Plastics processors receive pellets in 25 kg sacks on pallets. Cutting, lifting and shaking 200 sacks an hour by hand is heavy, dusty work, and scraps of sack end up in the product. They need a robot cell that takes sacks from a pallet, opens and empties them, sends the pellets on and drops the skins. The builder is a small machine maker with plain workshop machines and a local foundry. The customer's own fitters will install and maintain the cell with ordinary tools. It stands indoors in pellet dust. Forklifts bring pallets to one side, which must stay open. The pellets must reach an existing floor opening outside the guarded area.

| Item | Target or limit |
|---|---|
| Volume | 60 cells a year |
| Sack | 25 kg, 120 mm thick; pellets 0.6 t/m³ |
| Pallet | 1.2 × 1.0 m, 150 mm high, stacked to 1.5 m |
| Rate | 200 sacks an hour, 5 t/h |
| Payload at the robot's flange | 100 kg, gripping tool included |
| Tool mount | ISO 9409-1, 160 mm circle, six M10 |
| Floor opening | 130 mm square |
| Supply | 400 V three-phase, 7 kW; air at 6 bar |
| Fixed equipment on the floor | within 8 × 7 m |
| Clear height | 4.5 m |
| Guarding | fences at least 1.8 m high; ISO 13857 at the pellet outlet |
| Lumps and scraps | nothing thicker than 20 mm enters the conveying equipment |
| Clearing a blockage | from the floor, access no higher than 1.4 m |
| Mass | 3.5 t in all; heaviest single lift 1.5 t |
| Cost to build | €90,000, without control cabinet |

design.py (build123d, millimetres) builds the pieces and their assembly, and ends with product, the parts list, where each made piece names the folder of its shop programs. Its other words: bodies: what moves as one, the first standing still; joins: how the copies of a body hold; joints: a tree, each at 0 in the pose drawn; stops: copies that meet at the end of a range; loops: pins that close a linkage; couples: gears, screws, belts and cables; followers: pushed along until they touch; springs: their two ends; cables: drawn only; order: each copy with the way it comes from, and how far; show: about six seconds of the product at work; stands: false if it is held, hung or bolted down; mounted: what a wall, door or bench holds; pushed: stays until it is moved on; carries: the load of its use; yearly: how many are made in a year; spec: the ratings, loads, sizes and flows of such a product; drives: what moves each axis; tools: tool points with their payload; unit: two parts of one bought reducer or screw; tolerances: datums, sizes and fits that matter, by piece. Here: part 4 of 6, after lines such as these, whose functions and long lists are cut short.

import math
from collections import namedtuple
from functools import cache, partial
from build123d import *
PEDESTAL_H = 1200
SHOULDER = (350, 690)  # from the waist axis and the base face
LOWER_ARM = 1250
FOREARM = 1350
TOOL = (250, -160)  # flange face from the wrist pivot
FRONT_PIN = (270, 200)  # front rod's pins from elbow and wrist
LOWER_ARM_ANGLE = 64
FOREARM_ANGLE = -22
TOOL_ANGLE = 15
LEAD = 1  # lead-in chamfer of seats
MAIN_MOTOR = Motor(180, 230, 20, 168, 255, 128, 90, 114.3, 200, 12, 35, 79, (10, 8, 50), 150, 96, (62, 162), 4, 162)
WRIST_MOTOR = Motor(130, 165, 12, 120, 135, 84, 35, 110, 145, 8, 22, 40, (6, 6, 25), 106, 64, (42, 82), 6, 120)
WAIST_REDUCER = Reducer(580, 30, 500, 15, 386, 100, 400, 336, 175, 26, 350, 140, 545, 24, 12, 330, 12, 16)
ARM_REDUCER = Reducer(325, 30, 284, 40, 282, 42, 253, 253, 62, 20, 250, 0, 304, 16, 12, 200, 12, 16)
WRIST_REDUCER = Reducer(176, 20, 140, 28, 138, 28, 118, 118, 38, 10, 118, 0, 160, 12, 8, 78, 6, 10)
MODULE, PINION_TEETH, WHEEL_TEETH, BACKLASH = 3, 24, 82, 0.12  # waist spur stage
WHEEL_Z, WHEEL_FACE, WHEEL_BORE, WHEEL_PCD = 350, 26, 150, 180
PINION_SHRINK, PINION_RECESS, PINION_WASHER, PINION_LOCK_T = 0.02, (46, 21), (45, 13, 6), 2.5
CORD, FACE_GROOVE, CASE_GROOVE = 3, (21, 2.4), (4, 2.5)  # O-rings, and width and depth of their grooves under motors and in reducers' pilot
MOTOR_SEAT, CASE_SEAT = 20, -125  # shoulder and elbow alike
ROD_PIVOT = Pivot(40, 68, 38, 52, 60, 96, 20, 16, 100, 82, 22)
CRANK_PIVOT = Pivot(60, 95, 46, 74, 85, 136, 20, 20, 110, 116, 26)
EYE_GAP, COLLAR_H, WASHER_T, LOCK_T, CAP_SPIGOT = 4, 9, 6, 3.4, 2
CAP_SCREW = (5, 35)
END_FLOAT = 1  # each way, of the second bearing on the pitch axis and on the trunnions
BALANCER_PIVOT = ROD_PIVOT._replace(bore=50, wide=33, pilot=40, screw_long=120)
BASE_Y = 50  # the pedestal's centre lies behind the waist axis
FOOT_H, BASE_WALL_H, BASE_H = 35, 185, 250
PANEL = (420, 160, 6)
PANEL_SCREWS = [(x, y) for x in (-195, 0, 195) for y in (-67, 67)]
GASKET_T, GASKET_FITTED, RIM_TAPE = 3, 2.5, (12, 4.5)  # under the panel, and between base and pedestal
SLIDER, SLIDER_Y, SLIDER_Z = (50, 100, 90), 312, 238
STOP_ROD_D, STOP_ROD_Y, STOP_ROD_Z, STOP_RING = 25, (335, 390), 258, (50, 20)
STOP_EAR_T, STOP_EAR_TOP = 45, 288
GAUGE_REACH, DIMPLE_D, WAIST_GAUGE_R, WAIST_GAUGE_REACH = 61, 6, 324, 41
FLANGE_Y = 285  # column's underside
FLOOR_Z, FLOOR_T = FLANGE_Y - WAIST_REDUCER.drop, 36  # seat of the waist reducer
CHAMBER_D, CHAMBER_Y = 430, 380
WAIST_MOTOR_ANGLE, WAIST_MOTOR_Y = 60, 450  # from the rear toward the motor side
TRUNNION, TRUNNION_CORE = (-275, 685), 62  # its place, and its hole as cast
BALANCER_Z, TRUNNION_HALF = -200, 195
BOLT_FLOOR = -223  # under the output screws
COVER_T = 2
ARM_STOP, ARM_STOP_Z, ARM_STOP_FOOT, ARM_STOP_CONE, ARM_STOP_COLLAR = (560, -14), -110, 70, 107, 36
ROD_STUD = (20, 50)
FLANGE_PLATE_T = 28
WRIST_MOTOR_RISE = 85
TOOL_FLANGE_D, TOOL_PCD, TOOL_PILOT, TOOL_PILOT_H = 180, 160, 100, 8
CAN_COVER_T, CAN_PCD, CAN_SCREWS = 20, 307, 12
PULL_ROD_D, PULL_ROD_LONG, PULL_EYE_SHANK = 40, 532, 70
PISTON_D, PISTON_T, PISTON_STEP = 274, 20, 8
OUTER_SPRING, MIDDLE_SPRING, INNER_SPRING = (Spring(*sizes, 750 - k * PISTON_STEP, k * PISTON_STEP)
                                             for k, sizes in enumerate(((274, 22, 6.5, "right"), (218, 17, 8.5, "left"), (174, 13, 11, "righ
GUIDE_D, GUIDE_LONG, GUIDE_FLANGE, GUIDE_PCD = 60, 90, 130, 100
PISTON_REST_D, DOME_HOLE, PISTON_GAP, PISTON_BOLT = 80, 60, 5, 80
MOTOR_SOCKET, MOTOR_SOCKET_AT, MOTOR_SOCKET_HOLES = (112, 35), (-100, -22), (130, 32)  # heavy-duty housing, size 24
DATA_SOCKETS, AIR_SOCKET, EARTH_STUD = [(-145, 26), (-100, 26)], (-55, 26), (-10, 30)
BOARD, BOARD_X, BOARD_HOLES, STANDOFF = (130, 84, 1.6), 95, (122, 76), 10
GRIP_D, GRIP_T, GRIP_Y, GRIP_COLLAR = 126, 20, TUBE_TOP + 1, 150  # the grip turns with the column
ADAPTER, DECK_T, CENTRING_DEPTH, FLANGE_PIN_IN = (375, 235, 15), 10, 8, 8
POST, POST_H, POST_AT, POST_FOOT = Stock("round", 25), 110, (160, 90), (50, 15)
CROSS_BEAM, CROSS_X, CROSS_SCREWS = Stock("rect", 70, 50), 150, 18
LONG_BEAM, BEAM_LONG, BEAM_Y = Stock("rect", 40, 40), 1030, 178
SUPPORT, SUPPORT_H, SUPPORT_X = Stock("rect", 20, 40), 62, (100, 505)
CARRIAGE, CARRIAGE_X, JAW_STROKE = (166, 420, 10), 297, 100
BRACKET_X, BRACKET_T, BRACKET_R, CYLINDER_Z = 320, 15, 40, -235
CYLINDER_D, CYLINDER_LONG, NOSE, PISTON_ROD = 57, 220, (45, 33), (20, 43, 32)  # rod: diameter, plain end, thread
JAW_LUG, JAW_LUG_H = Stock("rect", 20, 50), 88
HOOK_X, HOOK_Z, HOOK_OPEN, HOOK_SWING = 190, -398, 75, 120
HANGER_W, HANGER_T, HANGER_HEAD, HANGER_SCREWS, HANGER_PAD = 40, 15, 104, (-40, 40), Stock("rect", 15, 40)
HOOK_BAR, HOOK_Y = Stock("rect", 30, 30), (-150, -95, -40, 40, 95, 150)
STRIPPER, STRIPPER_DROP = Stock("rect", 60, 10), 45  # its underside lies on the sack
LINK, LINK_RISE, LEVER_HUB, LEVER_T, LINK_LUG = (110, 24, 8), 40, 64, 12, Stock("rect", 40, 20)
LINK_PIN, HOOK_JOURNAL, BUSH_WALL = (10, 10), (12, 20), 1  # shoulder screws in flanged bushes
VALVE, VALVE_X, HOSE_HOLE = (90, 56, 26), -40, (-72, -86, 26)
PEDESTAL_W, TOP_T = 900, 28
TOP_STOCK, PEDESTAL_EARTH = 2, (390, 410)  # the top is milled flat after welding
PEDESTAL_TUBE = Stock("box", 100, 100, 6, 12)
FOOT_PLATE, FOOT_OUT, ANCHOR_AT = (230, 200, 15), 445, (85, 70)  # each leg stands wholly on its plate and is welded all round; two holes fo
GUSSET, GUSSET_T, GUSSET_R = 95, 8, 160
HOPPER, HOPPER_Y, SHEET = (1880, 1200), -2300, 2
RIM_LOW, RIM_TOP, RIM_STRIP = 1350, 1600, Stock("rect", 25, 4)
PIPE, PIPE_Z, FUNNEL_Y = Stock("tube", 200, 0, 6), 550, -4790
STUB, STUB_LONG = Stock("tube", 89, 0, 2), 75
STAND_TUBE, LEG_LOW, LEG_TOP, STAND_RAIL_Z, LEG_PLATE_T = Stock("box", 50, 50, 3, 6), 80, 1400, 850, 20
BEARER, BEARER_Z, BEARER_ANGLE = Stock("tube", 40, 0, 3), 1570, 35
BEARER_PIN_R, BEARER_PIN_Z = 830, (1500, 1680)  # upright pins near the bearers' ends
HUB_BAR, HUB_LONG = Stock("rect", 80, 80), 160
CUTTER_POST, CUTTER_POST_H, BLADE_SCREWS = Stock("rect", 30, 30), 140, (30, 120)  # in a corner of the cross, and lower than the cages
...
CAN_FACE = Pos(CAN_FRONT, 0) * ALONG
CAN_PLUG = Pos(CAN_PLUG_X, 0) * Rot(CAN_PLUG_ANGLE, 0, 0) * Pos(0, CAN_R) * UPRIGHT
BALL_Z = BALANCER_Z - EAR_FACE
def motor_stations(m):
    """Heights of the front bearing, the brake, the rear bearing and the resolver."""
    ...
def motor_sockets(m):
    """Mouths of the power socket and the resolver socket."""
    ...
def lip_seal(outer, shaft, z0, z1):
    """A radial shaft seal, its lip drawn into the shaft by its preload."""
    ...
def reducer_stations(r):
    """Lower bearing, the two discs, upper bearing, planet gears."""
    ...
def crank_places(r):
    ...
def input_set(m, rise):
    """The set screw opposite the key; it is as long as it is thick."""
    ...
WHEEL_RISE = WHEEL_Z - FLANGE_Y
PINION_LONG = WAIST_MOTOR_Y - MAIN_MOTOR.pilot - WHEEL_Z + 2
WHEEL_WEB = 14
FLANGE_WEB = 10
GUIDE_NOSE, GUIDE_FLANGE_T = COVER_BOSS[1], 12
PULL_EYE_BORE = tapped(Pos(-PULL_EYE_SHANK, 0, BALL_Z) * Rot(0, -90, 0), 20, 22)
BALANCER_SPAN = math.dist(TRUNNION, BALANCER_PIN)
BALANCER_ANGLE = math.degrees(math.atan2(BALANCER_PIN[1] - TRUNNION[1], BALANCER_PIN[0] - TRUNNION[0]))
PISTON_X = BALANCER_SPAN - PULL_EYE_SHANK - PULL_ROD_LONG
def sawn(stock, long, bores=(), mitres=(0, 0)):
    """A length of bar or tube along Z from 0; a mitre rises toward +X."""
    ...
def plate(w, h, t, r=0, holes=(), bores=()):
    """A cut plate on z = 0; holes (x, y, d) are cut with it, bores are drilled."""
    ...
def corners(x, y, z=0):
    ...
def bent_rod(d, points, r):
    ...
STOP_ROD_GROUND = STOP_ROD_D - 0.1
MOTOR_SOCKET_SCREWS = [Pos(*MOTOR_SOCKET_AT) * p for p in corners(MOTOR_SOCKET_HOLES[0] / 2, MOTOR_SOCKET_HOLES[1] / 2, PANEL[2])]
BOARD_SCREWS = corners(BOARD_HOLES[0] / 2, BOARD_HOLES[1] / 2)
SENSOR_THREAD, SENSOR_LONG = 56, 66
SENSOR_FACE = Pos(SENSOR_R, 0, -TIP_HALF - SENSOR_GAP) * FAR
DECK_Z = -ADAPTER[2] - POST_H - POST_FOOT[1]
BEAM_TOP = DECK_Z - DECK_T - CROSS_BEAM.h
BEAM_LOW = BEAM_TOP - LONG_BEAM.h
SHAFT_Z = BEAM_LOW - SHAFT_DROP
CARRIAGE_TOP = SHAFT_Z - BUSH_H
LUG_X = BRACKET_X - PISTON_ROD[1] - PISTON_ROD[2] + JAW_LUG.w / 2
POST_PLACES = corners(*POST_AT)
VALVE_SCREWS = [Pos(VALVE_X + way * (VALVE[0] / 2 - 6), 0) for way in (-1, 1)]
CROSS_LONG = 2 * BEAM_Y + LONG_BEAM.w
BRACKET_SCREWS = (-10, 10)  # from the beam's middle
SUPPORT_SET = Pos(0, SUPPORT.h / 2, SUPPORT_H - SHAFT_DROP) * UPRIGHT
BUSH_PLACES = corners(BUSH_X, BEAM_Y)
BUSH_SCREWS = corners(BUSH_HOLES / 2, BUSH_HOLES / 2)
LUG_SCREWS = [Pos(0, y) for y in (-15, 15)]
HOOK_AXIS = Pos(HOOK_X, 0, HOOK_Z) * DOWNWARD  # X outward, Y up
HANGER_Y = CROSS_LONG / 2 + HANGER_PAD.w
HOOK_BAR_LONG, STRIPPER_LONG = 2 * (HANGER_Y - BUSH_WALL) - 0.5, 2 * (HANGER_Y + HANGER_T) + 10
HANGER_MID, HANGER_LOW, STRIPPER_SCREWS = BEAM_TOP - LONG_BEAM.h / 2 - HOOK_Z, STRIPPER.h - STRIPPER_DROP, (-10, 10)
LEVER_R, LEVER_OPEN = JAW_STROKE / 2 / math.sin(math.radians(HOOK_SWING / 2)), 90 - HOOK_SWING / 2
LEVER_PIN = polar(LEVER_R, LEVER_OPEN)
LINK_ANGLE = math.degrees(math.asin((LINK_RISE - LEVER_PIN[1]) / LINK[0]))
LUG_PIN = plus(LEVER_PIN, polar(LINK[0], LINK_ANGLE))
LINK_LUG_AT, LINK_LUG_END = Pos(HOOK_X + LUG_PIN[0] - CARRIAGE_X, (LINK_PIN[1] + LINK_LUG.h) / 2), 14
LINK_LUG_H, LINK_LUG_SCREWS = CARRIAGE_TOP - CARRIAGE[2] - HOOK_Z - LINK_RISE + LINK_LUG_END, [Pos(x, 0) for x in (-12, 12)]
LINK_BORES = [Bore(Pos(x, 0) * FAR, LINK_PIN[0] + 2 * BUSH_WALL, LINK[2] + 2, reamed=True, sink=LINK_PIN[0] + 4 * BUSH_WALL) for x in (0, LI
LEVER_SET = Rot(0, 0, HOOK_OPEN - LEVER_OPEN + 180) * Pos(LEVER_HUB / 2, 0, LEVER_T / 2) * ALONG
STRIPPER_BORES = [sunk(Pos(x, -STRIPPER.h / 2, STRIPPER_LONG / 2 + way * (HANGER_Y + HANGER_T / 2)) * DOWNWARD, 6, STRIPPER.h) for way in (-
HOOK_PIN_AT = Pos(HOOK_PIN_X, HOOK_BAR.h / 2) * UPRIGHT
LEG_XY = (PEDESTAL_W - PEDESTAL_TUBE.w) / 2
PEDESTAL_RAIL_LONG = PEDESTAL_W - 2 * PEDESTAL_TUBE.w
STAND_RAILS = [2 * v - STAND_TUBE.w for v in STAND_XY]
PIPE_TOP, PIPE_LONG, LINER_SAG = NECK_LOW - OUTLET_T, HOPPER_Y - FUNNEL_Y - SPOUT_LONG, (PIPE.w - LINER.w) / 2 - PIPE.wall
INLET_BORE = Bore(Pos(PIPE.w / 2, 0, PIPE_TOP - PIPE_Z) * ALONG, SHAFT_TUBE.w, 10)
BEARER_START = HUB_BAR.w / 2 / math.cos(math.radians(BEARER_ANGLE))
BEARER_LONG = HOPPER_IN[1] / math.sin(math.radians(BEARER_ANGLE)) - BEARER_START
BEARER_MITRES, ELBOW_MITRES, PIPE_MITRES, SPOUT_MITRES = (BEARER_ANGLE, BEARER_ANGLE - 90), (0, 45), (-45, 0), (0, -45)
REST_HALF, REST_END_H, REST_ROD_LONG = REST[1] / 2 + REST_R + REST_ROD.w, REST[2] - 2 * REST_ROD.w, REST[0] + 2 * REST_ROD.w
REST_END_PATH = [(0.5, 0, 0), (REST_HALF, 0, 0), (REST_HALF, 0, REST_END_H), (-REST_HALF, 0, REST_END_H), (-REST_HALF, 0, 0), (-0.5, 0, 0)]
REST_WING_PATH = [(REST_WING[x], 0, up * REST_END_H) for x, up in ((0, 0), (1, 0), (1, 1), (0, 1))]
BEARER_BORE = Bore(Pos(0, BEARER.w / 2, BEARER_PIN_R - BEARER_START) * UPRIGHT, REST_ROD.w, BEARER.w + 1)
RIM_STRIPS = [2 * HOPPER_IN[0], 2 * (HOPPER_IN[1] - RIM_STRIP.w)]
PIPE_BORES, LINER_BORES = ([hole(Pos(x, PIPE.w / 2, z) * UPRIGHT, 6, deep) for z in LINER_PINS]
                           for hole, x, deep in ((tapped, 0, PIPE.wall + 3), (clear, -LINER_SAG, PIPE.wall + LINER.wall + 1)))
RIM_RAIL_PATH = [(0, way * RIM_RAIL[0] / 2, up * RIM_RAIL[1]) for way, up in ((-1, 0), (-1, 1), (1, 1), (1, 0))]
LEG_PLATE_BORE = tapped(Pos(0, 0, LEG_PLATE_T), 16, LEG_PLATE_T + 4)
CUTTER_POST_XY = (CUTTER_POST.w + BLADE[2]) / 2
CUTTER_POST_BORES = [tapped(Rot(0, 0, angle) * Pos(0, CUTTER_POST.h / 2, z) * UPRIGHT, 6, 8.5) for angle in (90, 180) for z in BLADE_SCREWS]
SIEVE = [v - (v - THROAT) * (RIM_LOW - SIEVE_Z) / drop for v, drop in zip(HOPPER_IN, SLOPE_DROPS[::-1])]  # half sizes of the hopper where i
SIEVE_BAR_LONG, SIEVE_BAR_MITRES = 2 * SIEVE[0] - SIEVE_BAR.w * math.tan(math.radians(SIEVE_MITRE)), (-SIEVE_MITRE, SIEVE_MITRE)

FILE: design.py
@cache
def make_outlet_elbow():
    return sawn(PIPE, PIPE_TOP - PIPE_Z, mitres=ELBOW_MITRES)


@cache
def make_inlet_elbow():
    return sawn(PIPE, PIPE_TOP - PIPE_Z, [INLET_BORE], ELBOW_MITRES)


@cache
def make_pipe():
    return sawn(PIPE, PIPE_LONG, PIPE_BORES, PIPE_MITRES)


@cache
def make_liner():
    return sawn(LINER, LINER_LONG, LINER_BORES, PIPE_MITRES)


@cache
def make_spout():
    return sawn(PIPE, SPOUT_LONG, mitres=SPOUT_MITRES)


@cache
def make_pipe_coupling():
    """Its lugs and two bolts lie toward +X."""
    (wide, thick), r = COUPLING, PIPE.w / 2
    with BuildPart() as band:
        add(ring(PIPE.w + 2 * thick, PIPE.w, -wide / 2, wide / 2))
        Box(PIPE.w, 10, wide, align=(Align.MIN, Align.CENTER, Align.CENTER), mode=Mode.SUBTRACT)
        with Locations((r + 14, 0)):
            with GridLocations(1, 16, 1, 2):
                Box(26, 6, wide)
            with Locations(*[Pos(2, 0, z) * UPRIGHT for z in (-wide / 4, wide / 4)]):
                Cylinder(6, 40)
    return band.part


@cache
def make_sieve():
    with BuildPart() as sieve:
        with BuildSketch():
            RectangleRounded(int(SIEVE[0]) - 2, 2 * int(SIEVE[1]) - 2, 12)
            with GridLocations(*SIEVE_GRID):
                SlotOverall(*SIEVE_SLOT, mode=Mode.SUBTRACT)
        extrude(amount=SIEVE_T)
    return sieve.part


@cache
def make_sieve_bar():
    return sawn(SIEVE_BAR, SIEVE_BAR_LONG, mitres=SIEVE_BAR_MITRES)


@cache
def make_rim_strip(k):
    return sawn(RIM_STRIP, RIM_STRIPS[k])


@cache
def make_dust_stub():
    return sawn(STUB, STUB_LONG)


@cache
def make_stand_leg():
    return sawn(STAND_TUBE, LEG_TOP - LEG_LOW)


@cache
def make_stand_rail(k):
    return sawn(STAND_TUBE, STAND_RAILS[k])


@cache
def make_tube_cap(stock, thick):
    return plate(stock.w, stock.h, thick, stock.r)


@cache
def make_leg_plate():
    return plate(STAND_TUBE.w, STAND_TUBE.h, LEG_PLATE_T, STAND_TUBE.r, bores=[LEG_PLATE_BORE])


@cache
def make_foot_pad():
    with BuildPart() as pad:
        add(turned([(0, 0), (40, 0), (40, 8), (36, 12), (14, 20), (6, 20), (6, 8), (0, 8)]))
        with PolarLocations(28, 2):
            Cylinder(ANCHOR_D / 2, 20, align=ABOVE, mode=Mode.SUBTRACT)
    return pad.part


@cache
def make_foot_spindle():
    with BuildPart() as spindle:
        add(turned([(0, 8), (6, 8), (6, 20), (8, 20), (8, 115), (0, 115)]))
        with BuildSketch(Plane.XY.offset(20)):
            RegularPolygon(12, 6, major_radius=False)
        extrude(amount=12)
    return spindle.part


@cache
def make_bearer():
    return sawn(BEARER, BEARER_LONG, [BEARER_BORE], BEARER_MITRES)


@cache
def make_bearer_pin():
    return sawn(REST_ROD, BEARER_PIN_Z[1] - BEARER_PIN_Z[0])


@cache
def make_cutter_hub():
    return sawn(HUB_BAR, HUB_LONG)


@cache
def make_cutter_post():
    return sawn(CUTTER_POST, CUTTER_POST_H, CUTTER_POST_BORES)


def blade_edge(cross=False):
    return [(BLADE[0], BLADE_HEEL), (0, CROSS_BLADE_H if cross else BLADE[1]), (-BLADE[0], BLADE_HEEL)]


@cache
def make_blade_blank(cross=False):
    """The cross blade is slotted from above, the other from below."""
    with BuildPart() as blade:
        with BuildSketch():
            Polygon((-BLADE[0], BLADE_LOW), (BLADE[0], BLADE_LOW), *blade_edge(cross), align=None)
            with Locations((0, BLADE_LAP + (BLADE[1] / 2 - BLADE_SLOT / 2) * (1 if cross else -1))):
                SlotOverall(BLADE[1], BLADE_SLOT, rotation=90, mode=Mode.SUBTRACT)
            with Locations(*[(CUTTER_POST_XY, z) for z in BLADE_SCREWS]):
                Circle(CLEAR[6] / 2, mode=Mode.SUBTRACT)
        extrude(amount=BLADE[2])
    return blade.part


@cache
def make_blade(cross=False):
    edge = blade_edge(cross)
    with BuildPart() as blade:
        add(make_blade_blank(cross))
        for a, b in zip(edge, edge[1:]):
            split(bisect_by=Plane(Plane(a, x_dir=Vector(b) - Vector(a)).location * Rot(BLADE_BEVEL, 0, 0)), keep=Keep.BOTTOM)
    return blade.part


@cache
def make_rest_end():
    return bent_rod(REST_ROD.w, REST_END_PATH, REST_R)


@cache
def make_rest_wing():
    return bent_rod(REST_ROD.w, REST_WING_PATH, REST_R)


@cache
def make_rest_rod():
    return sawn(REST_ROD, REST_ROD_LONG)


@cache
def make_rim_rail():
    return bent_rod(RIM_RAIL_D, RIM_RAIL_PATH, RIM_RAIL_R)


# ================================================================ conveyor (Y up)
DRIVE_FACE = DRIVE_PLATE_Z + DRIVE_PLATE[2]
GEARBOX_FRONT, GEARBOX_BACK = DRIVE_FACE + GEARBOX_NECK, DRIVE_FACE + GEARBOX_NECK + GEARBOX[2]
DRIVE_BORES = [tapped(p, 8, DRIVE_PLATE[2] + 3) for p in circle_of(DRIVE_PCD, 4, DRIVE_PLATE[2])]
DRIVE_AT, DROP_SLOT_AT = Pos(0, 0, DRIVE_PLATE[2]), Pos(0, -DRIVE_PLATE[1] + 14, DRIVE_PLATE[2] - DROP_SLOT[2])
DRIVE_SEATS = [Seat(DRIVE_AT, DRIVE_PILOT[0], -DROP_SLOT[2], 0.5, SHAFT_TUBE.w - 2 * SHAFT_TUBE.wall, 0),
               Seat(DRIVE_AT, DRIVE_SEAL[0], -DROP_SLOT[2] - DRIVE_SEAL[1] - LEAD, 0.5 - DROP_SLOT[2], SHAFT_TUBE.w - 2 * SHAFT_TUBE.wall, -DROP_SLOT[2])]
STUB_BORE = tapped(Pos(0, 0, GEARBOX_BACK - 2), 10, 22)
MOTOR_GLAND = Pos(155, WORM_RISE + 100, GEARBOX_FRONT + GEARBOX[2] / 2 + 68)
CABINET_PLUG = Pos(800, 14 - PIPE_Z, 400) * ALONG * FAR  # on the floor


@cache
def make_shaft_tube():
    return sawn(SHAFT_TUBE, DRIVE_PLATE_Z - SHAFT_TUBE_Z)


@cache
def make_drive_plate():
    w, low, thick = DRIVE_PLATE
    with BuildPart() as hanger:
        with BuildSketch() as outline:
            Polygon((-w / 2, -low), (w / 2, -low), (w / 2, PIPE_TOP - PIPE_Z), (-w / 2, PIPE_TOP - PIPE_Z), align=None)
            fillet(outline.vertices().group_by(Axis.Y)[0], 10)
            Circle(SHAFT_TUBE.w / 2 - SHAFT_TUBE.wall, mode=Mode.SUBTRACT)
        extrude(amount=thick)
        with BuildSketch(Plane(DROP_SLOT_AT)):
            RectangleRounded(*DROP_SLOT[:2], 10)
        extrude(amount=DROP_SLOT[2], mode=Mode.SUBTRACT)
        machine(DRIVE_SEATS, DRIVE_BORES)
    return hanger.part


@cache
def make_spiral_seal():
    return lip_seal(DRIVE_SEAL[0] + 0.3, HOLLOW_SHAFT, 0, DRIVE_SEAL[1])


@cache
def make_outlet_grate():
    with BuildPart() as grate:
        with BuildSketch():
            Circle(PIPE.w / 2)
            for k in range(GRATE_SLOTS):
                y = (k - (GRATE_SLOTS - 1) / 2) * GRATE_PITCH
                with Locations((0, y)):
                    SlotCenterToCenter(2 * round(math.sqrt((PIPE.w / 2 - 6 - GRATE_SLOT / 2) ** 2 - y * y)), GRATE_SLOT, mode=Mode.SUBTRACT)
        extrude(amount=GRATE_T)
    return grate.part


@cache
def make_gear_motor():
    """Output flange, worm gearbox, and a motor of frame 80 with its terminal box and cable gland."""
    w, h, deep = GEARBOX
    worm = Pos(0, WORM_RISE, GEARBOX_FRONT + deep / 2)
    with BuildPart() as drive:
        add(Pos(0, 0, DRIVE_FACE) * plate(*GEARBOX_FLANGE, 14, [(*tuple(b.place.position)[:2], CLEAR[8]) for b in DRIVE_BORES]))
        add(ring(60, 0, DRIVE_FACE, GEARBOX_FRONT))
        add(ring(DRIVE_PILOT[0] - 0.04, HOLLOW_SHAFT + 4, DRIVE_FACE - DRIVE_PILOT[1], DRIVE_FACE))
        add(Pos(0, (h - w) / 2, GEARBOX_FRONT) * plate(w, h, deep, 12))
        add(worm * ALONG * turned([(0, 50), (40, 50), (40, 68), (60, 68), (60, 92), (76, 104), (76, 225), (79, 225), (79, 295), (64, 315), (0, 315)]))
        add(worm * Pos(155, 60) * UPRIGHT * plate(90, 90, 62, 8))
        add(MOTOR_GLAND * ring(26, 0, -68, 0))
        add(turned([(0, DRIVE_FACE), (HOLLOW_SHAFT / 2 + 2, DRIVE_FACE), (HOLLOW_SHAFT / 2 + 2, GEARBOX_FRONT + 2), (HOLLOW_SHAFT / 2 + 0.02, GEARBOX_FRONT + 2), (HOLLOW_SHAFT / 2 + 0.02, GEARBOX_FRONT + 26),
                    (40.5, GEARBOX_FRONT + 26), (40.5, GEARBOX_BACK - 26), (HOLLOW_SHAFT / 2 + 0.02, GEARBOX_BACK - 26), (HOLLOW_SHAFT / 2 + 0.02, GEARBOX_BACK - 2), (HOLLOW_SHAFT / 2 + 2, GEARBOX_BACK - 2),
                    (HOLLOW_SHAFT / 2 + 2, GEARBOX_BACK), (0, GEARBOX_BACK)]), mode=Mode.SUBTRACT)
    return drive.part


@cache
def make_gear_motor_shaft():
    """The hollow output shaft with its worm wheel."""
    with BuildPart() as shaft:
        add(ring(HOLLOW_SHAFT, SPIRAL_STUB, GEARBOX_FRONT, GEARBOX_BACK))
        add(ring(80, SPIRAL_STUB, GEARBOX_FRONT + 26.03, GEARBOX_BACK - 26.03))
        with Locations((0, 0, GEARBOX_FRONT)):
            Box(SPIRAL_STUB / 2 + SPIRAL_KEY[1] + 0.3, SPIRAL_KEY[0], GEARBOX[2], align=(Align.MIN, Align.CENTER, Align.MIN), mode=Mode.SUBTRACT)
    return shaft.part


@cache
def make_spiral():
    """Right-handed, so that it pushes toward -Z as it turns about +Z; in use its flights lie on the liner."""
    r, hub, stub, end = SPIRAL_D / 2, SPIRAL_HUB / 2, SPIRAL_STUB / 2 - 0.01, STUB_BORE.place.position.Z
    with BuildPart() as half_turn:
        with BuildSketch(Plane.XZ):
            Polygon((hub - 1, 0), (r, 0), (r, -SPIRAL_T), (hub - 1, -SPIRAL_T), align=None)
        sweep(path=Edge.make_helix(SPIRAL_PITCH, SPIRAL_PITCH / 2, r), is_frenet=True)
    with BuildPart() as spiral:
        add(turned([(0, SPIRAL_START - 0.8 * SPIRAL_PITCH), (hub, SPIRAL_START - 0.8 * SPIRAL_PITCH), (hub, SPIRAL_START + 5), (HOLLOW_SHAFT / 2, SPIRAL_START + 25), (HOLLOW_SHAFT / 2, GEARBOX_FRONT - 5),
                    (HOLLOW_SHAFT / 2 - 2, GEARBOX_FRONT), (stub, GEARBOX_FRONT), (stub, end - LEAD), (stub - LEAD, end), (0, end)]))
        with Locations((0, 0, GEARBOX_FRONT + 6)):
            Box(SPIRAL_STUB / 2 + SPIRAL_KEY[1], SPIRAL_KEY[0] - 0.02, 70, align=(Align.MIN, Align.CENTER, Align.MIN))
        machine(bores=[STUB_BORE])
        with Locations(*[Pos(0, 0, SPIRAL_START - k * SPIRAL_PITCH / 2) * Rot(0, 0, 180 * k) for k in range(1, round(2 * SPIRAL_TURNS) + 1)]):
            add(half_turn.part, clean=False)
    return spiral.part


# ================================================================ fences
FENCE_RAILS = [long - FENCE_TUBE.w - END_POST.w for long in (FENCE_LONG, FENCE_SHORT)]
SLAT_LONG = FENCE_H - CAP_T - 2 * FENCE_TUBE.h
FENCE_ANCHORS = [clear(Pos(55, FENCE_FOOT.wall, FENCE_FOOT_LONG / 2 + z) * UPRIGHT, 12, FENCE_FOOT.wall) for z in (-50, 50)]


@cache
def make_fence_post(stock):
    return sawn(stock, FENCE_H - CAP_T)


@cache
def make_fence_rail(k):
    return sawn(FENCE_TUBE, FENCE_RAILS[k])


@cache
def make_slat():
    return sawn(SLAT, SLAT_LONG)


@cache
def make_fence_foot():
    with BuildPart() as foot:
        with BuildSketch():
            Rectangle(FENCE_FOOT.w, FENCE_FOOT.wall, align=Align.MIN)
            Rectangle(FENCE_FOOT.wall, FENCE_FOOT.h, align=Align.MIN)
        extrude(amount=FENCE_FOOT_LONG)
        machine(bores=FENCE_ANCHORS)
    return foot.part


@cache
def make_corner_lug():
    """The origin lies in the fence's inner corner."""
    with BuildPart() as lug:
        with BuildSketch():
            with Locations((CORNER_GAP, 0)):
                RectangleRounded(*CORNER_LUG[:2], 4, align=Align.MIN)
            with Locations(*CORNER_BOLTS):
                Circle(CLEAR[12] / 2, mode=Mode.SUBTRACT)
        extrude(amount=CORNER_LUG[2])
    return lug.part


# ================================================================ places of the links
SIDE = Plane(origin=(0, 0, PEDESTAL_H), x_dir=(0, -1, 0), z_dir=(-1, 0, 0)).location
ELBOW = plus(SHOULDER, polar(LOWER_ARM, LOWER_ARM_ANGLE))
WRIST = plus(ELBOW, polar(FOREARM, FOREARM_ANGLE))
BASE_AT = Pos(0, 0, PEDESTAL_H)
PANEL_ON = BASE_AT * PANEL_AT * Pos(0, 0, GASKET_FITTED)
PEDESTAL_EARTH_AT = Pos(0, BASE_Y, PEDESTAL_H) * Pos(*PEDESTAL_EARTH)
WAIST_AT = SIDE * Pos(0, FLANGE_Y) * UPRIGHT
SHOULDER_AT = SIDE * Pos(*SHOULDER)
LOWER_AT = SHOULDER_AT * Rot(0, 0, LOWER_ARM_ANGLE)
CRANK_AT = SIDE * Pos(*ELBOW)
FORE_AT = CRANK_AT * Rot(0, 0, FOREARM_ANGLE)
WRIST_AT = SIDE * Pos(*WRIST)
REAR_ROD_AT = SIDE * Pos(*COLUMN_PIN) * Rot(0, 0, LOWER_ARM_ANGLE)
FRONT_ROD_AT = CRANK_AT * Pos(*FRONT_PIN) * Rot(0, 0, FOREARM_ANGLE)
CAN_AT = SIDE * Pos(*TRUNNION, BALANCER_Z) * Rot(0, 0, BALANCER_ANGLE)
TOOL_AT = WRIST_AT * Pos(*TOOL) * UPRIGHT * Rot(0, 0, TOOL_ANGLE)
HOPPER_AT = Pos(0, HOPPER_Y)
CONVEYOR_AT = Plane(origin=(0, HOPPER_Y, PIPE_Z), x_dir=(-1, 0, 0), z_dir=(0, 1, 0)).location
WAIST_DRIVE = SIDE * WAIST_MOTOR_AT * Rot(0, 0, -90)
SHOULDER_DRIVE = SHOULDER_AT * Pos(0, 0, MOTOR_SEAT) * Rot(0, 0, 180)
ELBOW_DRIVE = FORE_AT * Pos(0, 0, MOTOR_SEAT) * Rot(0, 0, 180)
WRIST_DRIVE = WRIST_AT * WRIST_MOTOR_AT * Rot(0, 0, 90)
SPRINGS = {"Inner spring": INNER_SPRING, "Middle spring": MIDDLE_SPRING, "Outer spring": OUTER_SPRING}
JAWS = {"front jaw": TOOL_AT, "rear jaw": TOOL_AT * Rot(0, 0, 180)}
CYLINDER = Plane(origin=(BRACKET_X, 0, CYLINDER_Z), x_dir=(0, -1, 0), z_dir=(-1, 0, 0)).location
LYING = Plane(origin=(0, 0, 0), x_dir=(0, 1, 0), z_dir=(1, 0, 0)).location  # +Z to +X, +Y up
UP = Location()

# ================================================================ building order
# Each function places its copies, notes their joins, and returns its steps. Screws and studs without a lock washer or lock nut go in with thread-locking compound.
PLACED, JOINS = {}, []


def xyz(place):
    return [round(v, 3) + 0 for v in place.position]


def way(place):
    return [round(v, 6) + 0 for v in Plane(place).z_dir]


def put(piece, body, *places):
    rows = PLACED.setdefault(piece, [])
    rows += [(body, place) for place in places]
    return [f"{piece}-{k + 1}" for k in range(len(rows) - len(places), len(rows))]


def places(piece):
    return [place for _, place in PLACED[piece]]


def join(kind, these, those):
    JOINS.extend([a, b, kind] for a in these for b in those)
    return these


def step(copies, side=UP, travel=200):
    """The copies come from +Z of side."""
    return {"put": copies, "from": way(side), "travel": travel}


def group(name, steps, side=UP, travel=400):
    return [{"group": name, "steps": steps}, step(["@" + name], side, travel)]


def screws(kind, d, long, body, seats):
    return step(put(f"{kind} M{d}x{long}", body, *seats), seats[0], long + 2)


def washered(washer, thick, kind, d, long, body, seats):
    return [step(put(f"{washer} M{d}", body, *seats), seats[0], 10), screws(kind, d, long, body, [s * Pos(0, 0, thick) for s in seats])]


def loom_clamp(place, body):
    return step(put("Loom clamp", body, place), place, 14)


def zero_gauge(place, body):
    return step(put("Zero gauge", body, place), place, GAUGE_REACH + 2)


def earth_stud(place):
    """The toothed washer lies under the tag, and bites through the paint."""
    return [step(put("Lock washer", "base", place), place, 10), step(put("Earth tag", "base", place * Pos(0, 0, 0.7)), place, 10), screws("Button screw", 6, 8, "base", [place * Pos(0, 0, 2.3)])]


def pivot(place, lug, eye, p=ROD_PIVOT, play=0):
    name, at = "Pivot" if p is ROD_PIVOT else "Crank", place * Pos(0, 0, COLLAR_H)
    return [step(put(f"{name} pin", lug, place), place, 90), step(put(f"{name} inner ring", lug, at) + put(f"{name} outer ring", eye, at), place, 60),
            *pivot_bolt(name, place, lug, p), *pivot_cap(name, place * Pos(0, 0, play), eye, p)]


def pivot_bolt(name, place, lug, p):
    top = place * Pos(0, 0, COLLAR_H + p.wide)
    return [step(put(f"{name} washer", lug, top), place, 20), *washered("Wedge washer", LOCK_T, "Bolt", p.screw, p.screw_long, lug, [top * Pos(0, 0, WASHER_T)])]


def pivot_cap(name, place, eye, p):
    top = place * Pos(0, 0, eye_top(p))
    return [step(put(f"{name} cap", eye, top), place, 30), screws("Sunk screw", *CAP_SCREW, eye, [top * s for s in circle_of(p.cap_pcd, 4, p.cap_high)])]


def motor(m, place, body, rotor):
    name = "Main motor" if m is MAIN_MOTOR else "Wrist motor"
    front, _, rear, _ = motor_stations(m)
    return [*[copy for part in ("housing", "cap", "stator", "brake", "resolver") for copy in put(f"{name} {part}", body, place)], *put(f"{name} rotor", rotor, place),
            *put(f"{name} bearing", body, place * Pos(0, 0, front[0]), place * Pos(0, 0, rear[0])), *put(f"{name} seal", body, place)]


def geared_motor(name, m, rise, place, body, rotor, extras=()):
    """The reducer's input gear is fixed on the motor's shaft and goes in with it."""
    gear, hole = place * Pos(0, 0, -rise), input_set(m, rise)
    steps = [step([*motor(m, place, body, rotor), *extras]), step(put(f"{name} input", rotor, gear), place * FAR, m.shaft_long), screws("Set screw", hole.tap, hole.tap, rotor, [gear * hole.place * Pos(0, 0, -1)])]
    return [motor_ring(m, place, body), *group(rotor.replace("rotor", "drive"), steps, place), *motor_fixing(m, place, body)]


def motor_ring(m, place, body):
    return step(put("Main O-ring" if m is MAIN_MOTOR else "Wrist O-ring", body, place * Pos(0, 0, -FACE_GROOVE[1] / 2)), place, 10)


def motor_fixing(m, place, body):
    power, signal = (place * s for s in motor_sockets(m))
    plugs = put("Main motor plug" if m is MAIN_MOTOR else "Wrist motor plug", body, power) + put("Resolver plug", body, signal)
    path = [(power, 12), (place * UPRIGHT, 60), (place, 500)]
    return [screws("Cap screw", m.screw, 40 if m is MAIN_MOTOR else 25, body, [place * s for s in motor_places(m, m.plate)]),
            {"put": plugs, "path": [[round(v * long, 3) for v in way(side)] for side, long in path]}]


def reducer(name, r, case, output, case_body, output_body):
    low, (a, _), (b, _), high, _ = reducer_stations(r)
    shell = put(f"{name} case", case_body, case)
    return [*shell, *join("press", put(f"{name} seal", case_body, case), shell), *put(f"{name} ring", case_body, case), *put(f"{name} carrier", output_body, output),
            *put(f"{name} bearing", output_body, output * Pos(0, 0, low), output * Pos(0, 0, high)), *put(f"{name} disc", output_body, output * Pos(0, 0, a), output * Pos(0, 0, b)),
            *put(f"{name} crank", output_body, *[output * p for p in crank_places(r)])]


def case_screws(r, case, body):
    return screws("Cap screw", r.screw, 35 if r is WRIST_REDUCER else 60 if r is WAIST_REDUCER else 50, body, [case * p * FAR for p in case_places(r, -r.thick)])


def oil_plug(place, body, name="Oil plug"):
    return step(put(name, body, place * Pos(0, 0, -1)), place, 14)


def build_pedestal():
    sides = [Pos(0, BASE_Y) * Rot(0, 0, 90 * k) for k in range(4)]
    low, high, half = FOOT_PLATE[2], PEDESTAL_H - TOP_T, PEDESTAL_TUBE.w / 2
    feet = [*[sides[2 * (k // 2)] * Pos(FOOT_OUT, (-1) ** k * LEG_XY) for k in range(4)], *[side * Pos(FOOT_OUT, 0) for side in sides]]
    plates = put("Foot plate", "base", *feet)
    legs = put("Pedestal leg", "base", *[side * Pos(LEG_XY, LEG_XY, low) for side in sides])
    rails = [put("Pedestal rail", "base", *[side * Pos(LEG_XY, -PEDESTAL_RAIL_LONG / 2, z) * UPRIGHT for side in sides]) for z in (low + half, high - half)]
    top = put("Pedestal top", "base", Pos(0, BASE_Y, high))
    join("weld", top, legs + rails[1])  # MAG fillets
    steps = [step(plates), step(legs), *[step(level[k::2], travel=1200) for level in rails for k in range(2)], step(top)]
    for k, side in enumerate(sides):
        join("weld", [legs[k]], [plates[(0, 3, 2, 1)[k]]])
        join("weld", [rails[0][k]], [plates[4 + k]])
        gussets = []
        for rail, z, up in ((rails[0][k], low + 2 * half, 1), (rails[1][k], high - 2 * half, -1)):
            for leg, end in ((legs[k], 1), (legs[k - 1], -1)):
                at = Plane(origin=(LEG_XY, end * PEDESTAL_RAIL_LONG / 2, z), x_dir=(0, -end, 0), z_dir=(-end * up, 0, 0)).location
                gussets += join("weld", put("Gusset", "base", side * at * Pos(0, 0, -GUSSET_T / 2)), join("weld", [rail], [leg]) + [leg])
        steps.append(step(gussets, side * ALONG, 80))
    return steps

def build_panel():
    at = PANEL_ON
    out, board = at * Pos(0, 0, PANEL[2]), at * Pos(BOARD_X, 0) * FAR
    steps = [step(put("Connector panel", "base", at), at), step(put("Motor socket", "base", out * Pos(*MOTOR_SOCKET_AT)), at, 30),
             screws("Cap screw", 4, 10, "base", [at * s * Pos(0, 0, 4) for s in MOTOR_SOCKET_SCREWS]),
             step(put("Data socket", "base", out * Pos(*DATA_SOCKETS[0])) + put("Tool socket", "base", out * Pos(*DATA_SOCKETS[1])) + put("Air coupling", "base", out * Pos(*AIR_SOCKET)), at, 30),
             step(put("Socket nut", "base", *[at * Pos(*p) * FAR for p in DATA_SOCKETS]) + put("Thin nut M16", "base", at * Pos(*AIR_SOCKET) * FAR), at * FAR, 30),
             *earth_stud(at * Pos(*EARTH_STUD) * FAR),
             step(put("Standoff", "base", *[board * s for s in BOARD_SCREWS]), board, 10), step(put("Resolver board", "base", board * Pos(0, 0, STANDOFF)), board, 20),
             screws("Cap screw", 3, 6, "base", [board * s * Pos(0, 0, STANDOFF + BOARD[2]) for s in BOARD_SCREWS])]
    return [step(put("Panel gasket", "base", BASE_AT * PANEL_AT), at, 20), *group("panel", steps, at, 60), screws("Button screw", 6, 16, "base", [out * Pos(*p) for p in PANEL_SCREWS])]


def build_waist_stop():
    lines = [BASE_AT * Pos(0, y, STOP_ROD_Z) * ALONG for y in STOP_ROD_Y]
    rods = put("Stop rod", "base", *[line * Pos(0, 0, -STOP_ROD_HALF) for line in lines])
    rings = [copy for line, rod in zip(lines, rods) for copy in join("press", put("Stop ring", "base", line * Pos(0, 0, -STOP_EAR_X), line * Pos(0, 0, STOP_EAR_X - STOP_RING[1])), [rod])]
    sets = [BASE_AT * p * Pos(0, 0, STOP_ROD_Z + STOP_ROD_GROUND / 2 + 12 - STOP_EAR_TOP) for p in STOP_ROD_SETS]
    return [step(rings, travel=80), step(put("Stop slider", "stop slider", BASE_AT * Pos(0, SLIDER_Y + SLIDER[1] / 2, SLIDER_Z)), travel=80),
            step(rods, ALONG, 2 * STOP_ROD_HALF + 10), screws("Set screw", 8, 12, "base", sets)]


def build_waist():
    r, output = WAIST_REDUCER, BASE_AT * Pos(0, 0, FLANGE_Y)
    sleeve = WAIST_AT * Rot(0, 0, 180 + WAIST_MOTOR_ANGLE + 180 / WHEEL_TEETH)
    wheel = sleeve * Pos(0, 0, WHEEL_RISE)
    gear = [step(reducer("Waist reducer", r, WAIST_AT, output, "column", "base") + put("Waist reducer sleeve", "waist wheel", sleeve) + put("Cable tube", "base", output)),
            step(put("Waist wheel", "waist wheel", wheel)), screws("Cap screw", 8, 25, "waist wheel", [wheel * p for p in circle_of(WHEEL_PCD, 6, WHEEL_WEB)])]
    join("press", ["Cable tube-1"], ["Waist reducer carrier-1"])
    column = put("Column", "column", SIDE)
    turret = [step(column), step(join("press", put("Cable grip", "column", BASE_AT * Pos(0, 0, GRIP_Y)), column), FAR),
              {"put": put("Short zero gauge", "column", SIDE * WAIST_GAUGE_AT), "path": [[0, 0, WAIST_GAUGE_REACH + 2], [0, -400, 0]]},
              step(join("press", put("Tube seal", "column", SIDE * Pos(0, CHAMBER_Y + 1) * UPRIGHT), column), FAR),
              *group("waist gear", gear, FAR), case_screws(r, WAIST_AT, "column"),
              *[oil_plug(SIDE * p, "column") for p in COLUMN_PLUGS + SHOULDER_PLUGS], *[step(put("Buffer", "column", SIDE * p), SIDE * p, 25) for p in COLUMN_STOPS], loom_clamp(SIDE * COLUMN_LOOM, "column"),
              screws("Cap screw", 12, 16, "column", [SIDE * p for p in YOKE_SCREW_PLACES])]
    foot = [step(put("Base", "base", BASE_AT)), *build_waist_stop(), *group("turret", turret), screws("Cap screw", 16, 60, "base", [BASE_AT * p * FAR for p in output_places(r, FLOOR_Z - FLOOR_T)]),
            *[oil_plug(BASE_AT * p, "base", "Grease plug") for p in BASE_PLUGS], *[loom_clamp(BASE_AT * p, "base") for p in BASE_LOOMS],
            *[s for p in BASE_EARTHS for s in earth_stud(BASE_AT * p)], *build_panel()]
    pinion = WAIST_DRIVE * Pos(0, 0, -MAIN_MOTOR.pilot - PINION_LONG)
    recess = pinion * Pos(0, 0, PINION_RECESS[1]) * FAR
    drive = [step(motor(MAIN_MOTOR, WAIST_DRIVE, "column", "waist rotor")), step(join("press", put("Waist pinion", "waist rotor", pinion), ["Main motor rotor-1"]), FAR, 100),
             step(put("End washer M12", "waist rotor", recess), FAR, 30), *washered("Wedge washer", PINION_LOCK_T, "Cap screw", 12, 35, "waist rotor", [recess * Pos(0, 0, PINION_WASHER[2])])]
    # The pins' feet and the gripper's dowel are m6 in H7, a drive fit, and stand on the floors of their holes; drawn size for size
    pins = [put(name, "base", BASE_AT * p * Pos(0, 0, -FOOT_H))[0] for name, p in zip(("Base pin", "Sword pin"), BASE_PIN_PLACES)]
    return [step(join("press", pins, ["Pedestal top-1"]), travel=40), step(join("glue", put("Rim tape", "base", BASE_AT), ["Pedestal top-1"]), travel=40), *earth_stud(PEDESTAL_EARTH_AT), *group("foot", foot),
            *[{"put": put(name, "base", *[BASE_AT * p * Pos(0, 0, z) for p in BASE_BOLT_PLACES if p.position.X * side > 0]), "path": [[0, 0, 70], [side * 400, 0, 0]]}
              for name, z in (("Washer M24", 0), ("Bolt M24x65", 4)) for side in (-1, 1)],
            motor_ring(MAIN_MOTOR, WAIST_DRIVE, "column"), *group("waist drive", drive, travel=120), *motor_fixing(MAIN_MOTOR, WAIST_DRIVE, "column")]


def arm_reducer(at, output, case_body):
    case = at * Pos(0, 0, CASE_SEAT)
    parts = reducer("Arm reducer", ARM_REDUCER, case, output * Pos(0, 0, CASE_SEAT), case_body, "lower arm")
    return [step(parts, at * FAR), case_screws(ARM_REDUCER, case, case_body)]


def output_screws(at):
    return washered("Washer", 3, "Cap screw", 16, 60, "lower arm", [at * p * FAR for p in output_places(ARM_REDUCER, BOLT_FLOOR)])


def cover(name, at, pcd, count):
    return [step(put(name, "lower arm", at), at, 20), screws("Button screw", 6, 12, "lower arm", [at * p for p in circle_of(pcd, count, COVER_T)])]


def build_shoulder():
    ball = CAN_AT * Pos(BALANCER_SPAN, 0)
    eye, buffer = ball * Pos(0, 0, -BALL_Z), LOWER_AT * FOLD_BUFFER
    stud, casting, head = eye * PULL_EYE_BORE.place, put("Lower arm", "lower arm", LOWER_AT), put("Pull eye", "pull rod", eye)
    arm = [step(casting), step(join("press", put("Balancer pin", "lower arm", eye), casting), eye, 60), step(head, eye),
           step(put("Ball inner ring", "lower arm", ball) + join("press", put("Ball outer ring", "pull rod", ball), head), eye, 60),
           *pivot_bolt("Pivot", eye, "lower arm", BALANCER_PIVOT), *pivot_cap("Pivot", eye, "pull rod", ROD_PIVOT), step(put("Rod stud", "pull rod", stud * Pos(0, 0, 30)), stud, 30),
           loom_clamp(LOWER_AT * LOWER_LOOM, "lower arm"), step(put("Buffer", "lower arm", buffer), buffer, 25), zero_gauge(LOWER_AT * SHOULDER_GAUGE_AT, "lower arm")]
    hub = LOWER_AT * HUB_COVER_AT
    return [*arm_reducer(SHOULDER_AT, LOWER_AT, "column"), *group("lower arm", arm, SIDE * FAR), *output_screws(LOWER_AT),
            *cover("Shoulder cover", hub, HUB_COVER_PCD, 6), step(join("snap", put("Grommet", "lower arm", hub * Pos(0, 0, COVER_T)), ["Shoulder cover-1"]), hub, 10),
            *geared_motor("Arm reducer", MAIN_MOTOR, MOTOR_SEAT - CASE_SEAT, SHOULDER_DRIVE, "column", "shoulder rotor")]


def build_balancer():
    """On the bench one M20 draw spindle, on the axis through guide and piston, draws the springs in. Once the cover is screwed on it lets the piston down on its rest, and comes out through the dome.
    The closed can slides over the rod. The piston's bolt, turned through the dome, has 30 of thread in the rod before it lifts the piston off its rest, and lets it down again for service."""
    lid, piston = CAN_AT * CAN_FACE, CAN_AT * Pos(PISTON_X, 0) * ALONG
    cover, guide, outside = put("Balancer cover", "can", lid), put("Rod guide", "can", lid), lid * Pos(0, 0, CAN_COVER_T)
    pack = [step(cover), step(join("weld", put("Cover boss", "can", outside), cover), lid), step(guide, lid * FAR), screws("Cap screw", 8, 20, "can", [lid * FAR * p for p in circle_of(GUIDE_PCD, 4, GUIDE_FLANGE_T)]),
            step(join("press", put("Wiper", "can", outside * Pos(0, 0, GUIDE_NOSE)), guide), lid, 20), step(join("press", put("Spring seat", "can", lid * FAR), guide), lid * FAR),
            *[step(put(name, None, piston * Pos(0, 0, s.seat)), lid * FAR, 500) for name, s in SPRINGS.items()], step(put("Piston", "pull rod", piston), lid * FAR, 40)]
    can = [step(put("Balancer can", "can", CAN_AT)), oil_plug(CAN_AT * CAN_PLUG, "can"), *group("spring pack", pack, lid, 600), screws("Sunk screw", 8, 35, "can", [lid * p for p in circle_of(CAN_PCD, CAN_SCREWS, CAN_COVER_T)])]
    return [step(put("Pull rod", "pull rod", piston * Pos(0, 0, PULL_ROD_LONG)), lid * FAR, 700), *group("balancer", can, lid * FAR, 700),
            *[s for face, play in zip(TRUNNION_FACES, (0, END_FLOAT)) for s in pivot(SIDE * face, "can", "column", play=play)],
            *washered("Wedge washer", LOCK_T, "Bolt", 20, PISTON_BOLT, "pull rod", [piston * Pos(0, 0, -PISTON_T) * FAR])]


def build_arm_stop():
    at = FORE_AT * ARM_STOP_AT
    post = put("Stop post", "forearm", at)
    rings = join("press", put("Stop ring", "forearm", *[at * Pos(0, 0, ARM_STOP_CONE + k * STOP_RING[1]) for k in range(2)]), post)
    return [step(put("Rod stud", "forearm", at * Pos(0, 0, ROD_STUD[1] / 2)), at, 30), step(post, at, 30), *[step([copy], at, 50) for copy in rings]]


def build_elbow():
    head = LOWER_AT * Pos(LOWER_ARM, 0)
    arm = [step(put("Forearm", "forearm", FORE_AT)), *arm_reducer(FORE_AT, head, "forearm"), *[oil_plug(FORE_AT * p, "forearm") for p in ELBOW_PLUGS],
           *[loom_clamp(FORE_AT * p, "forearm") for p in FORE_LOOMS], zero_gauge(FORE_AT * ELBOW_GAUGE_AT, "forearm"), *build_arm_stop()]
    release = put("Brake release cap", "forearm", ELBOW_DRIVE * Pos(0, 0, MAIN_MOTOR.long + MAIN_MOTOR.cap_long))
    return [*group("forearm", arm, SIDE), *output_screws(head), *cover("Elbow cover", LOWER_AT * CRANK_LUG, HEAD_COVER_PCD, 4),
            *geared_motor("Arm reducer", MAIN_MOTOR, MOTOR_SEAT - CASE_SEAT, ELBOW_DRIVE, "forearm", "elbow rotor", release)]


def build_wrist():
    r, case, box = WRIST_REDUCER, WRIST_AT * WRIST_REDUCER_AT, WRIST_AT * TOOL_BOX_AT
    parts = reducer("Wrist reducer", r, case, case * Rot(0, 0, TOOL_ANGLE), "wrist", "gripper")
    wrist = [step(put("Wrist housing", "wrist", WRIST_AT)), step(parts, FAR), case_screws(r, case, "wrist"), step(put("Tool flange", "gripper", TOOL_AT), FAR),
             screws("Cap screw", 10, 25, "gripper", [TOOL_AT * p * FAR for p in output_places(r, FLANGE_PLATE_T - FLANGE_WEB)]),
             *[oil_plug(WRIST_AT * p, "wrist", "Grease plug") for p in WRIST_PLUGS], *geared_motor("Wrist reducer", WRIST_MOTOR, WRIST_MOTOR_RISE, WRIST_DRIVE, "wrist", "wrist rotor"),
             step(put("Tool box", "wrist", box), box, 20), screws("Button screw", 6, 16, "wrist", [box * s * Pos(0, 0, 4) for s in TOOL_BOX_SCREWS]), loom_clamp(WRIST_AT * WRIST_LOOM, "wrist")]
    return [*group("wrist", wrist, SIDE * ALONG, 200), *[s for eye, play in zip(WRIST_EYES, (0, END_FLOAT)) for s in pivot(WRIST_AT * eye, "forearm", "wrist", play=play)],
            *group("sensor", [step(put("Limit sensor", "wrist", WRIST_AT * SENSOR_FACE)), step(put("Sensor nut", "wrist", WRIST_AT * SENSOR_AT), SIDE, SENSOR_THREAD)], SIDE * FAR, 50)]


def build_linkage():
    return [step(put("Bell crank", "crank", CRANK_AT), SIDE * FAR), *pivot(CRANK_AT * CRANK_EYE, "lower arm", "crank", CRANK_PIVOT),
            step(put("Rear rod", "rear rod", REAR_ROD_AT), SIDE, 60), *[s for eye, lug in zip(REAR_ROD_EYES, ("column", "crank")) for s in pivot(REAR_ROD_AT * eye, lug, "rear rod")],
            step(put("Front rod", "front rod", FRONT_ROD_AT)), *[s for eye, lug in zip(FRONT_ROD_EYES, ("crank", "wrist")) for s in pivot(FRONT_ROD_AT * eye, lug, "front rod")]]


def build_jaw(body, at):
    top = at * Pos(CARRIAGE_X, 0, CARRIAGE_TOP)
    under, lug = top * Pos(0, 0, -CARRIAGE[2]), top * Pos(LUG_X - CARRIAGE_X, 0)
    carriage = [step(put("Carriage", body, under)), step(put("Link lug", body, under * LINK_LUG_AT * Pos(0, 0, -LINK_LUG_H)), FAR), screws("Cap screw", 8, 25, body, [top * LINK_LUG_AT * s for s in LINK_LUG_SCREWS])]
    return [step(put("Jaw lug", body, lug), at * CYLINDER, 25), *group(body, carriage, FAR, 60), screws("Cap screw", 6, 20, body, [under * b * s * FAR for b in BUSH_PLACES for s in BUSH_SCREWS]),
            screws("Cap screw", 8, 25, body, [lug * s * Pos(0, 0, -CARRIAGE[2]) * FAR for s in LUG_SCREWS])]


def build_hooks(jaw, at):
    hooks, link, axis = jaw.replace("jaw", "hooks"), jaw.replace("jaw", "link"), at * HOOK_AXIS
    bar, pins = axis * Rot(0, 0, HOOK_OPEN), axis * Pos(0, 0, -LINK_PIN[1] / 2)
    lever, needles = pins * Rot(0, 0, LEVER_OPEN) * Pos(0, 0, -LEVER_T), [bar * Pos(0, 0, y) for y in HOOK_Y]
    carrier, points = put("Hook bar", hooks, bar * Pos(0, 0, -HOOK_BAR_LONG / 2)), put("Hook", hooks, *needles)
    keepers = [join("press", put("Spring pin", hooks, n * HOOK_PIN_AT), [*carrier, point])[0] for n, point in zip(needles, points)]
    comb = [step(carrier), step(put("Hook lever", hooks, lever), axis, HOOK_BAR_LONG),
            screws("Set screw", 6, 12, hooks, [lever * LEVER_SET * Pos(0, 0, 12 - (LEVER_HUB - HOOK_BAR.w) / 2)]),
            step(points, bar * ALONG, 60), step(keepers, bar * DOWNWARD, HOOK_BAR.h + 2)]
    steps = []
    for k, side in enumerate((axis, axis * Rot(0, 180, 0))):
        face = side * Pos(0, 0, HANGER_Y)
        hanger = put("Hanger", "gripper", face)
        steps += [step(put("Hanger pad", "gripper", face * Pos(-HANGER_HEAD / 2, HANGER_MID, -HANGER_PAD.w / 2) * ALONG), side, 20),
                  *group(f"{hooks} hanger {k + 1}", [step(hanger), step(join("press", put("Hanger bush", "gripper", face * FAR), hanger), side * FAR, 20)], side, 20),
                  screws("Cap screw", 8, 50, "gripper", [face * Pos(x, HANGER_MID, HANGER_T) for x in HANGER_SCREWS])]
    flat = pins * Pos(*LEVER_PIN, (LINK_PIN[1] - LINK[2] + BUSH_WALL) / 2) * Rot(0, 0, LINK_ANGLE)
    strap, stripper = put("Hook link", link, flat), axis * Pos(0, STRIPPER.h / 2 - STRIPPER_DROP, -STRIPPER_LONG / 2)
    return [*steps, *group(hooks, comb, FAR, 150), *[step(put("Hook journal", hooks, end * Pos(0, 0, HOOK_BAR_LONG / 2)), end, 40) for end in (axis, axis * FAR)],
            *group(link, [step(strap), step(join("press", put("Link bush", link, *[flat * b.place for b in LINK_BORES]), strap), axis * FAR, 20)], FAR, 150),
            step(put("Link pin", hooks, pins * Pos(*LEVER_PIN)) + put("Link pin", jaw, pins * Pos(*LUG_PIN)), axis, 25),
            step(put("Stripper bar", "gripper", stripper), FAR), screws("Sunk screw", 6, 25, "gripper", [stripper * b.place for b in STRIPPER_BORES])]


def build_gripper():
    g, body = TOOL_AT, "gripper"
    adapter = put("Adapter plate", body, g * Pos(0, 0, -ADAPTER[2]))
    mount = [step(adapter), step(put("Centring ring", body, g * Pos(0, 0, -CENTRING_DEPTH)) + join("press", put("Flange pin", body, g * Pos(TOOL_PCD / 2, 0, -FLANGE_PIN_IN)), adapter), travel=30),
             step(join("press", put("Hose bush", body, g * Pos(*HOSE_HOLE[:2])), adapter), travel=20),
             step(put("Gripper post", body, *[g * p for p in corners(*POST_AT, DECK_Z + POST_FOOT[1])]), FAR), screws("Cap screw", 10, 30, body, [g * p for p in POST_PLACES])]
    deck = [step(put("Gripper deck", body, g * Pos(0, 0, DECK_Z - DECK_T))), step(put("Valve", body, g * Pos(VALVE_X, 0, DECK_Z)) + put("Post foot", body, *[g * p for p in corners(*POST_AT, DECK_Z)])),
            screws("Cap screw", 5, 35, body, [g * s * Pos(0, 0, DECK_Z + VALVE[2]) for s in VALVE_SCREWS])]
    ends, lines = JAWS.values(), (-BEAM_Y, BEAM_Y)
    # Supports and bushes are threaded on the shafts while loose, so that they are in line when their screws are tightened.
    frame, supports = [step(put("Guide shaft", body, *[g * Pos(-BEAM_LONG / 2, y, SHAFT_Z) * ALONG for y in lines]))], []
    for jaw, end in JAWS.items():
        inner, outer = ([end * Pos(x, y, BEAM_LOW - SUPPORT_H) * Rot(0, 0, 180 * (y < 0)) for y in lines] for x in SUPPORT_X)
        bushes = put("Ball bush", jaw, *[end * Pos(CARRIAGE_X, 0, CARRIAGE_TOP) * b for b in BUSH_PLACES])
        frame += [step(row, end * ALONG, BEAM_LONG / 2) for row in (put("Shaft support", body, *inner), bushes[:2], bushes[2:], put("Shaft support", body, *outer))]
        supports += inner + outer
    frame += [step(put("Long beam", body, *[end * Pos(-BEAM_LONG / 2, BEAM_Y, BEAM_TOP - LONG_BEAM.h / 2) * LYING for end in ends])),
              step(put("Cross beam", body, *[end * Pos(CROSS_X, CROSS_LONG / 2, BEAM_TOP + CROSS_BEAM.h / 2) * DOWNWARD for end in ends])),
              screws("Cap screw", 10, 70, body, [end * Pos(CROSS_X + x, y, BEAM_TOP + CROSS_BEAM.h) for end in ends for x in (-CROSS_SCREWS, CROSS_SCREWS) for y in lines]),
              screws("Cap screw", 10, 60, body, [s * Pos(0, 0, SUPPORT_H + LONG_BEAM.h) for s in supports]),
              step(put("Cylinder bracket", body, *[end * CYLINDER for end in ends]))]
    for side in (1, -1):
        frame.append(screws("Cap screw", 6, 60, body, [g * Pos(x * (BRACKET_X - BRACKET_T / 2), side * CROSS_LONG / 2, BEAM_TOP - LONG_BEAM.h / 2 + z) * Rot(-90 * side, 0, 0) for x in (-1, 1) for z in BRACKET_SCREWS]))
    for jaw, end in JAWS.items():
        at = end * CYLINDER
        frame += [step(put("Cylinder body", body, at) + put("Cylinder rod", jaw, at), at * FAR, 100), step(put("Nose nut", body, at * Pos(0, 0, BRACKET_T)), at, 70),
                  step(put("Thin nut M16", jaw, at * Pos(0, 0, PISTON_ROD[1] + PISTON_ROD[2] - JAW_LUG.w - 8)), at, 40), *build_jaw(jaw, end)]
    seats = [s * SUPPORT_SET for s in supports]
    frame += [screws("Set screw", 8, 10, body, [s for s in seats if Vector(way(s)).dot(Plane(g).y_dir) * side > 0]) for side in (1, -1)]
    return [*group("mount", mount, FAR, 40), screws("Cap screw", 10, 30, body, [g * p * FAR for p in circle_of(TOOL_PCD, 6, -ADAPTER[2])]),
            *group("deck", deck, FAR, 80), *group("gripper frame", frame, FAR, 80), screws("Cap screw", 10, 100, body, [g * p * FAR for p in corners(*POST_AT, BEAM_TOP)]),
            *[s for jaw, end in JAWS.items() for s in build_hooks(jaw, end)]]


def build_cutter(walls):
    hub = put("Cutter hub", "base", HOPPER_AT * Pos(0, -HUB_LONG / 2, BEARER_Z) * UPRIGHT)
    c, s = polar(1, BEARER_ANGLE)
    bearers = put("Bearer", "base", *[HOPPER_AT * Plane(origin=(0, 0, BEARER_Z), x_dir=(-sx * s, sy * c, 0), z_dir=(sx * c, sy * s, 0)).location * Pos(0, 0, BEARER_START) for sy in (-1, 1) for sx in (-1, 1)])
    foot = HOPPER_AT * Pos(0, 0, BEARER_Z + HUB_BAR.h / 2)
    post, blades = foot * Pos(CUTTER_POST_XY, CUTTER_POST_XY), []
    steps = [step(hub), step(join("weld", bearers, hub)), step(join("weld", put("Cutter post", "base", post), hub))]
    pins = put("Bearer pin", "base", *[HOPPER_AT * Pos(sx * c * BEARER_PIN_R, sy * s * BEARER_PIN_R, BEARER_PIN_Z[0]) for sy in (-1, 1) for sx in (-1, 1)])
    steps += [step(join("weld", [pin], [bearer])) for pin, bearer in zip(pins, bearers)]
    (long, wide, high), d = REST, REST_ROD.w
    cages = [HOPPER_AT * Rot(0, 0, 90 * k) * Pos(0, 0, BEARER_Z + BEARER.w / 2 + d * (k + 0.5)) for k in range(2)]
    low, top = [[put("Rest rod", "base", *[cage * Pos(-long / 2 - d, y, z) * ALONG for y in (-wide / 2, wide / 2)]) for cage in cages] for z in (0, high)]
    ends = [put("Rest end", "base", *[cage * Pos(x, 0, d) * Rot(0, 0, 90) for x in (-long / 2, long / 2)]) for cage in cages]
    for k in range(2):  # the rods are welded at their crossings
        join("weld", bearers[2 * k:2 * k + 2], [walls[k], low[0][k]])
        join("weld", ends[k], low[k] + top[k])
    join("weld", low[1], low[0])
    join("weld", top[1], top[0])
    wing = join("weld", put("Rest wing", "base", cages[1] * Pos(long / 2 + d, 0, d) * Rot(0, 0, -90)), ends[1][1:])
    steps += [step(copies) for copies in (*low, *ends, wing, *top)]
    for name, angle, holes in (("Cross blade", 90, CUTTER_POST_BORES[:2]), ("Blade", 0, CUTTER_POST_BORES[2:])):
        blades += [step(put(name, "base", foot * Rot(0, 0, angle) * DOWNWARD * Pos(0, 0, -BLADE[2] / 2)), travel=BLADE[1]),
                   screws("Button screw", 6, 10, "base", [post * b.place * Pos(0, 0, BLADE[2]) for b in holes])]
    return steps, blades
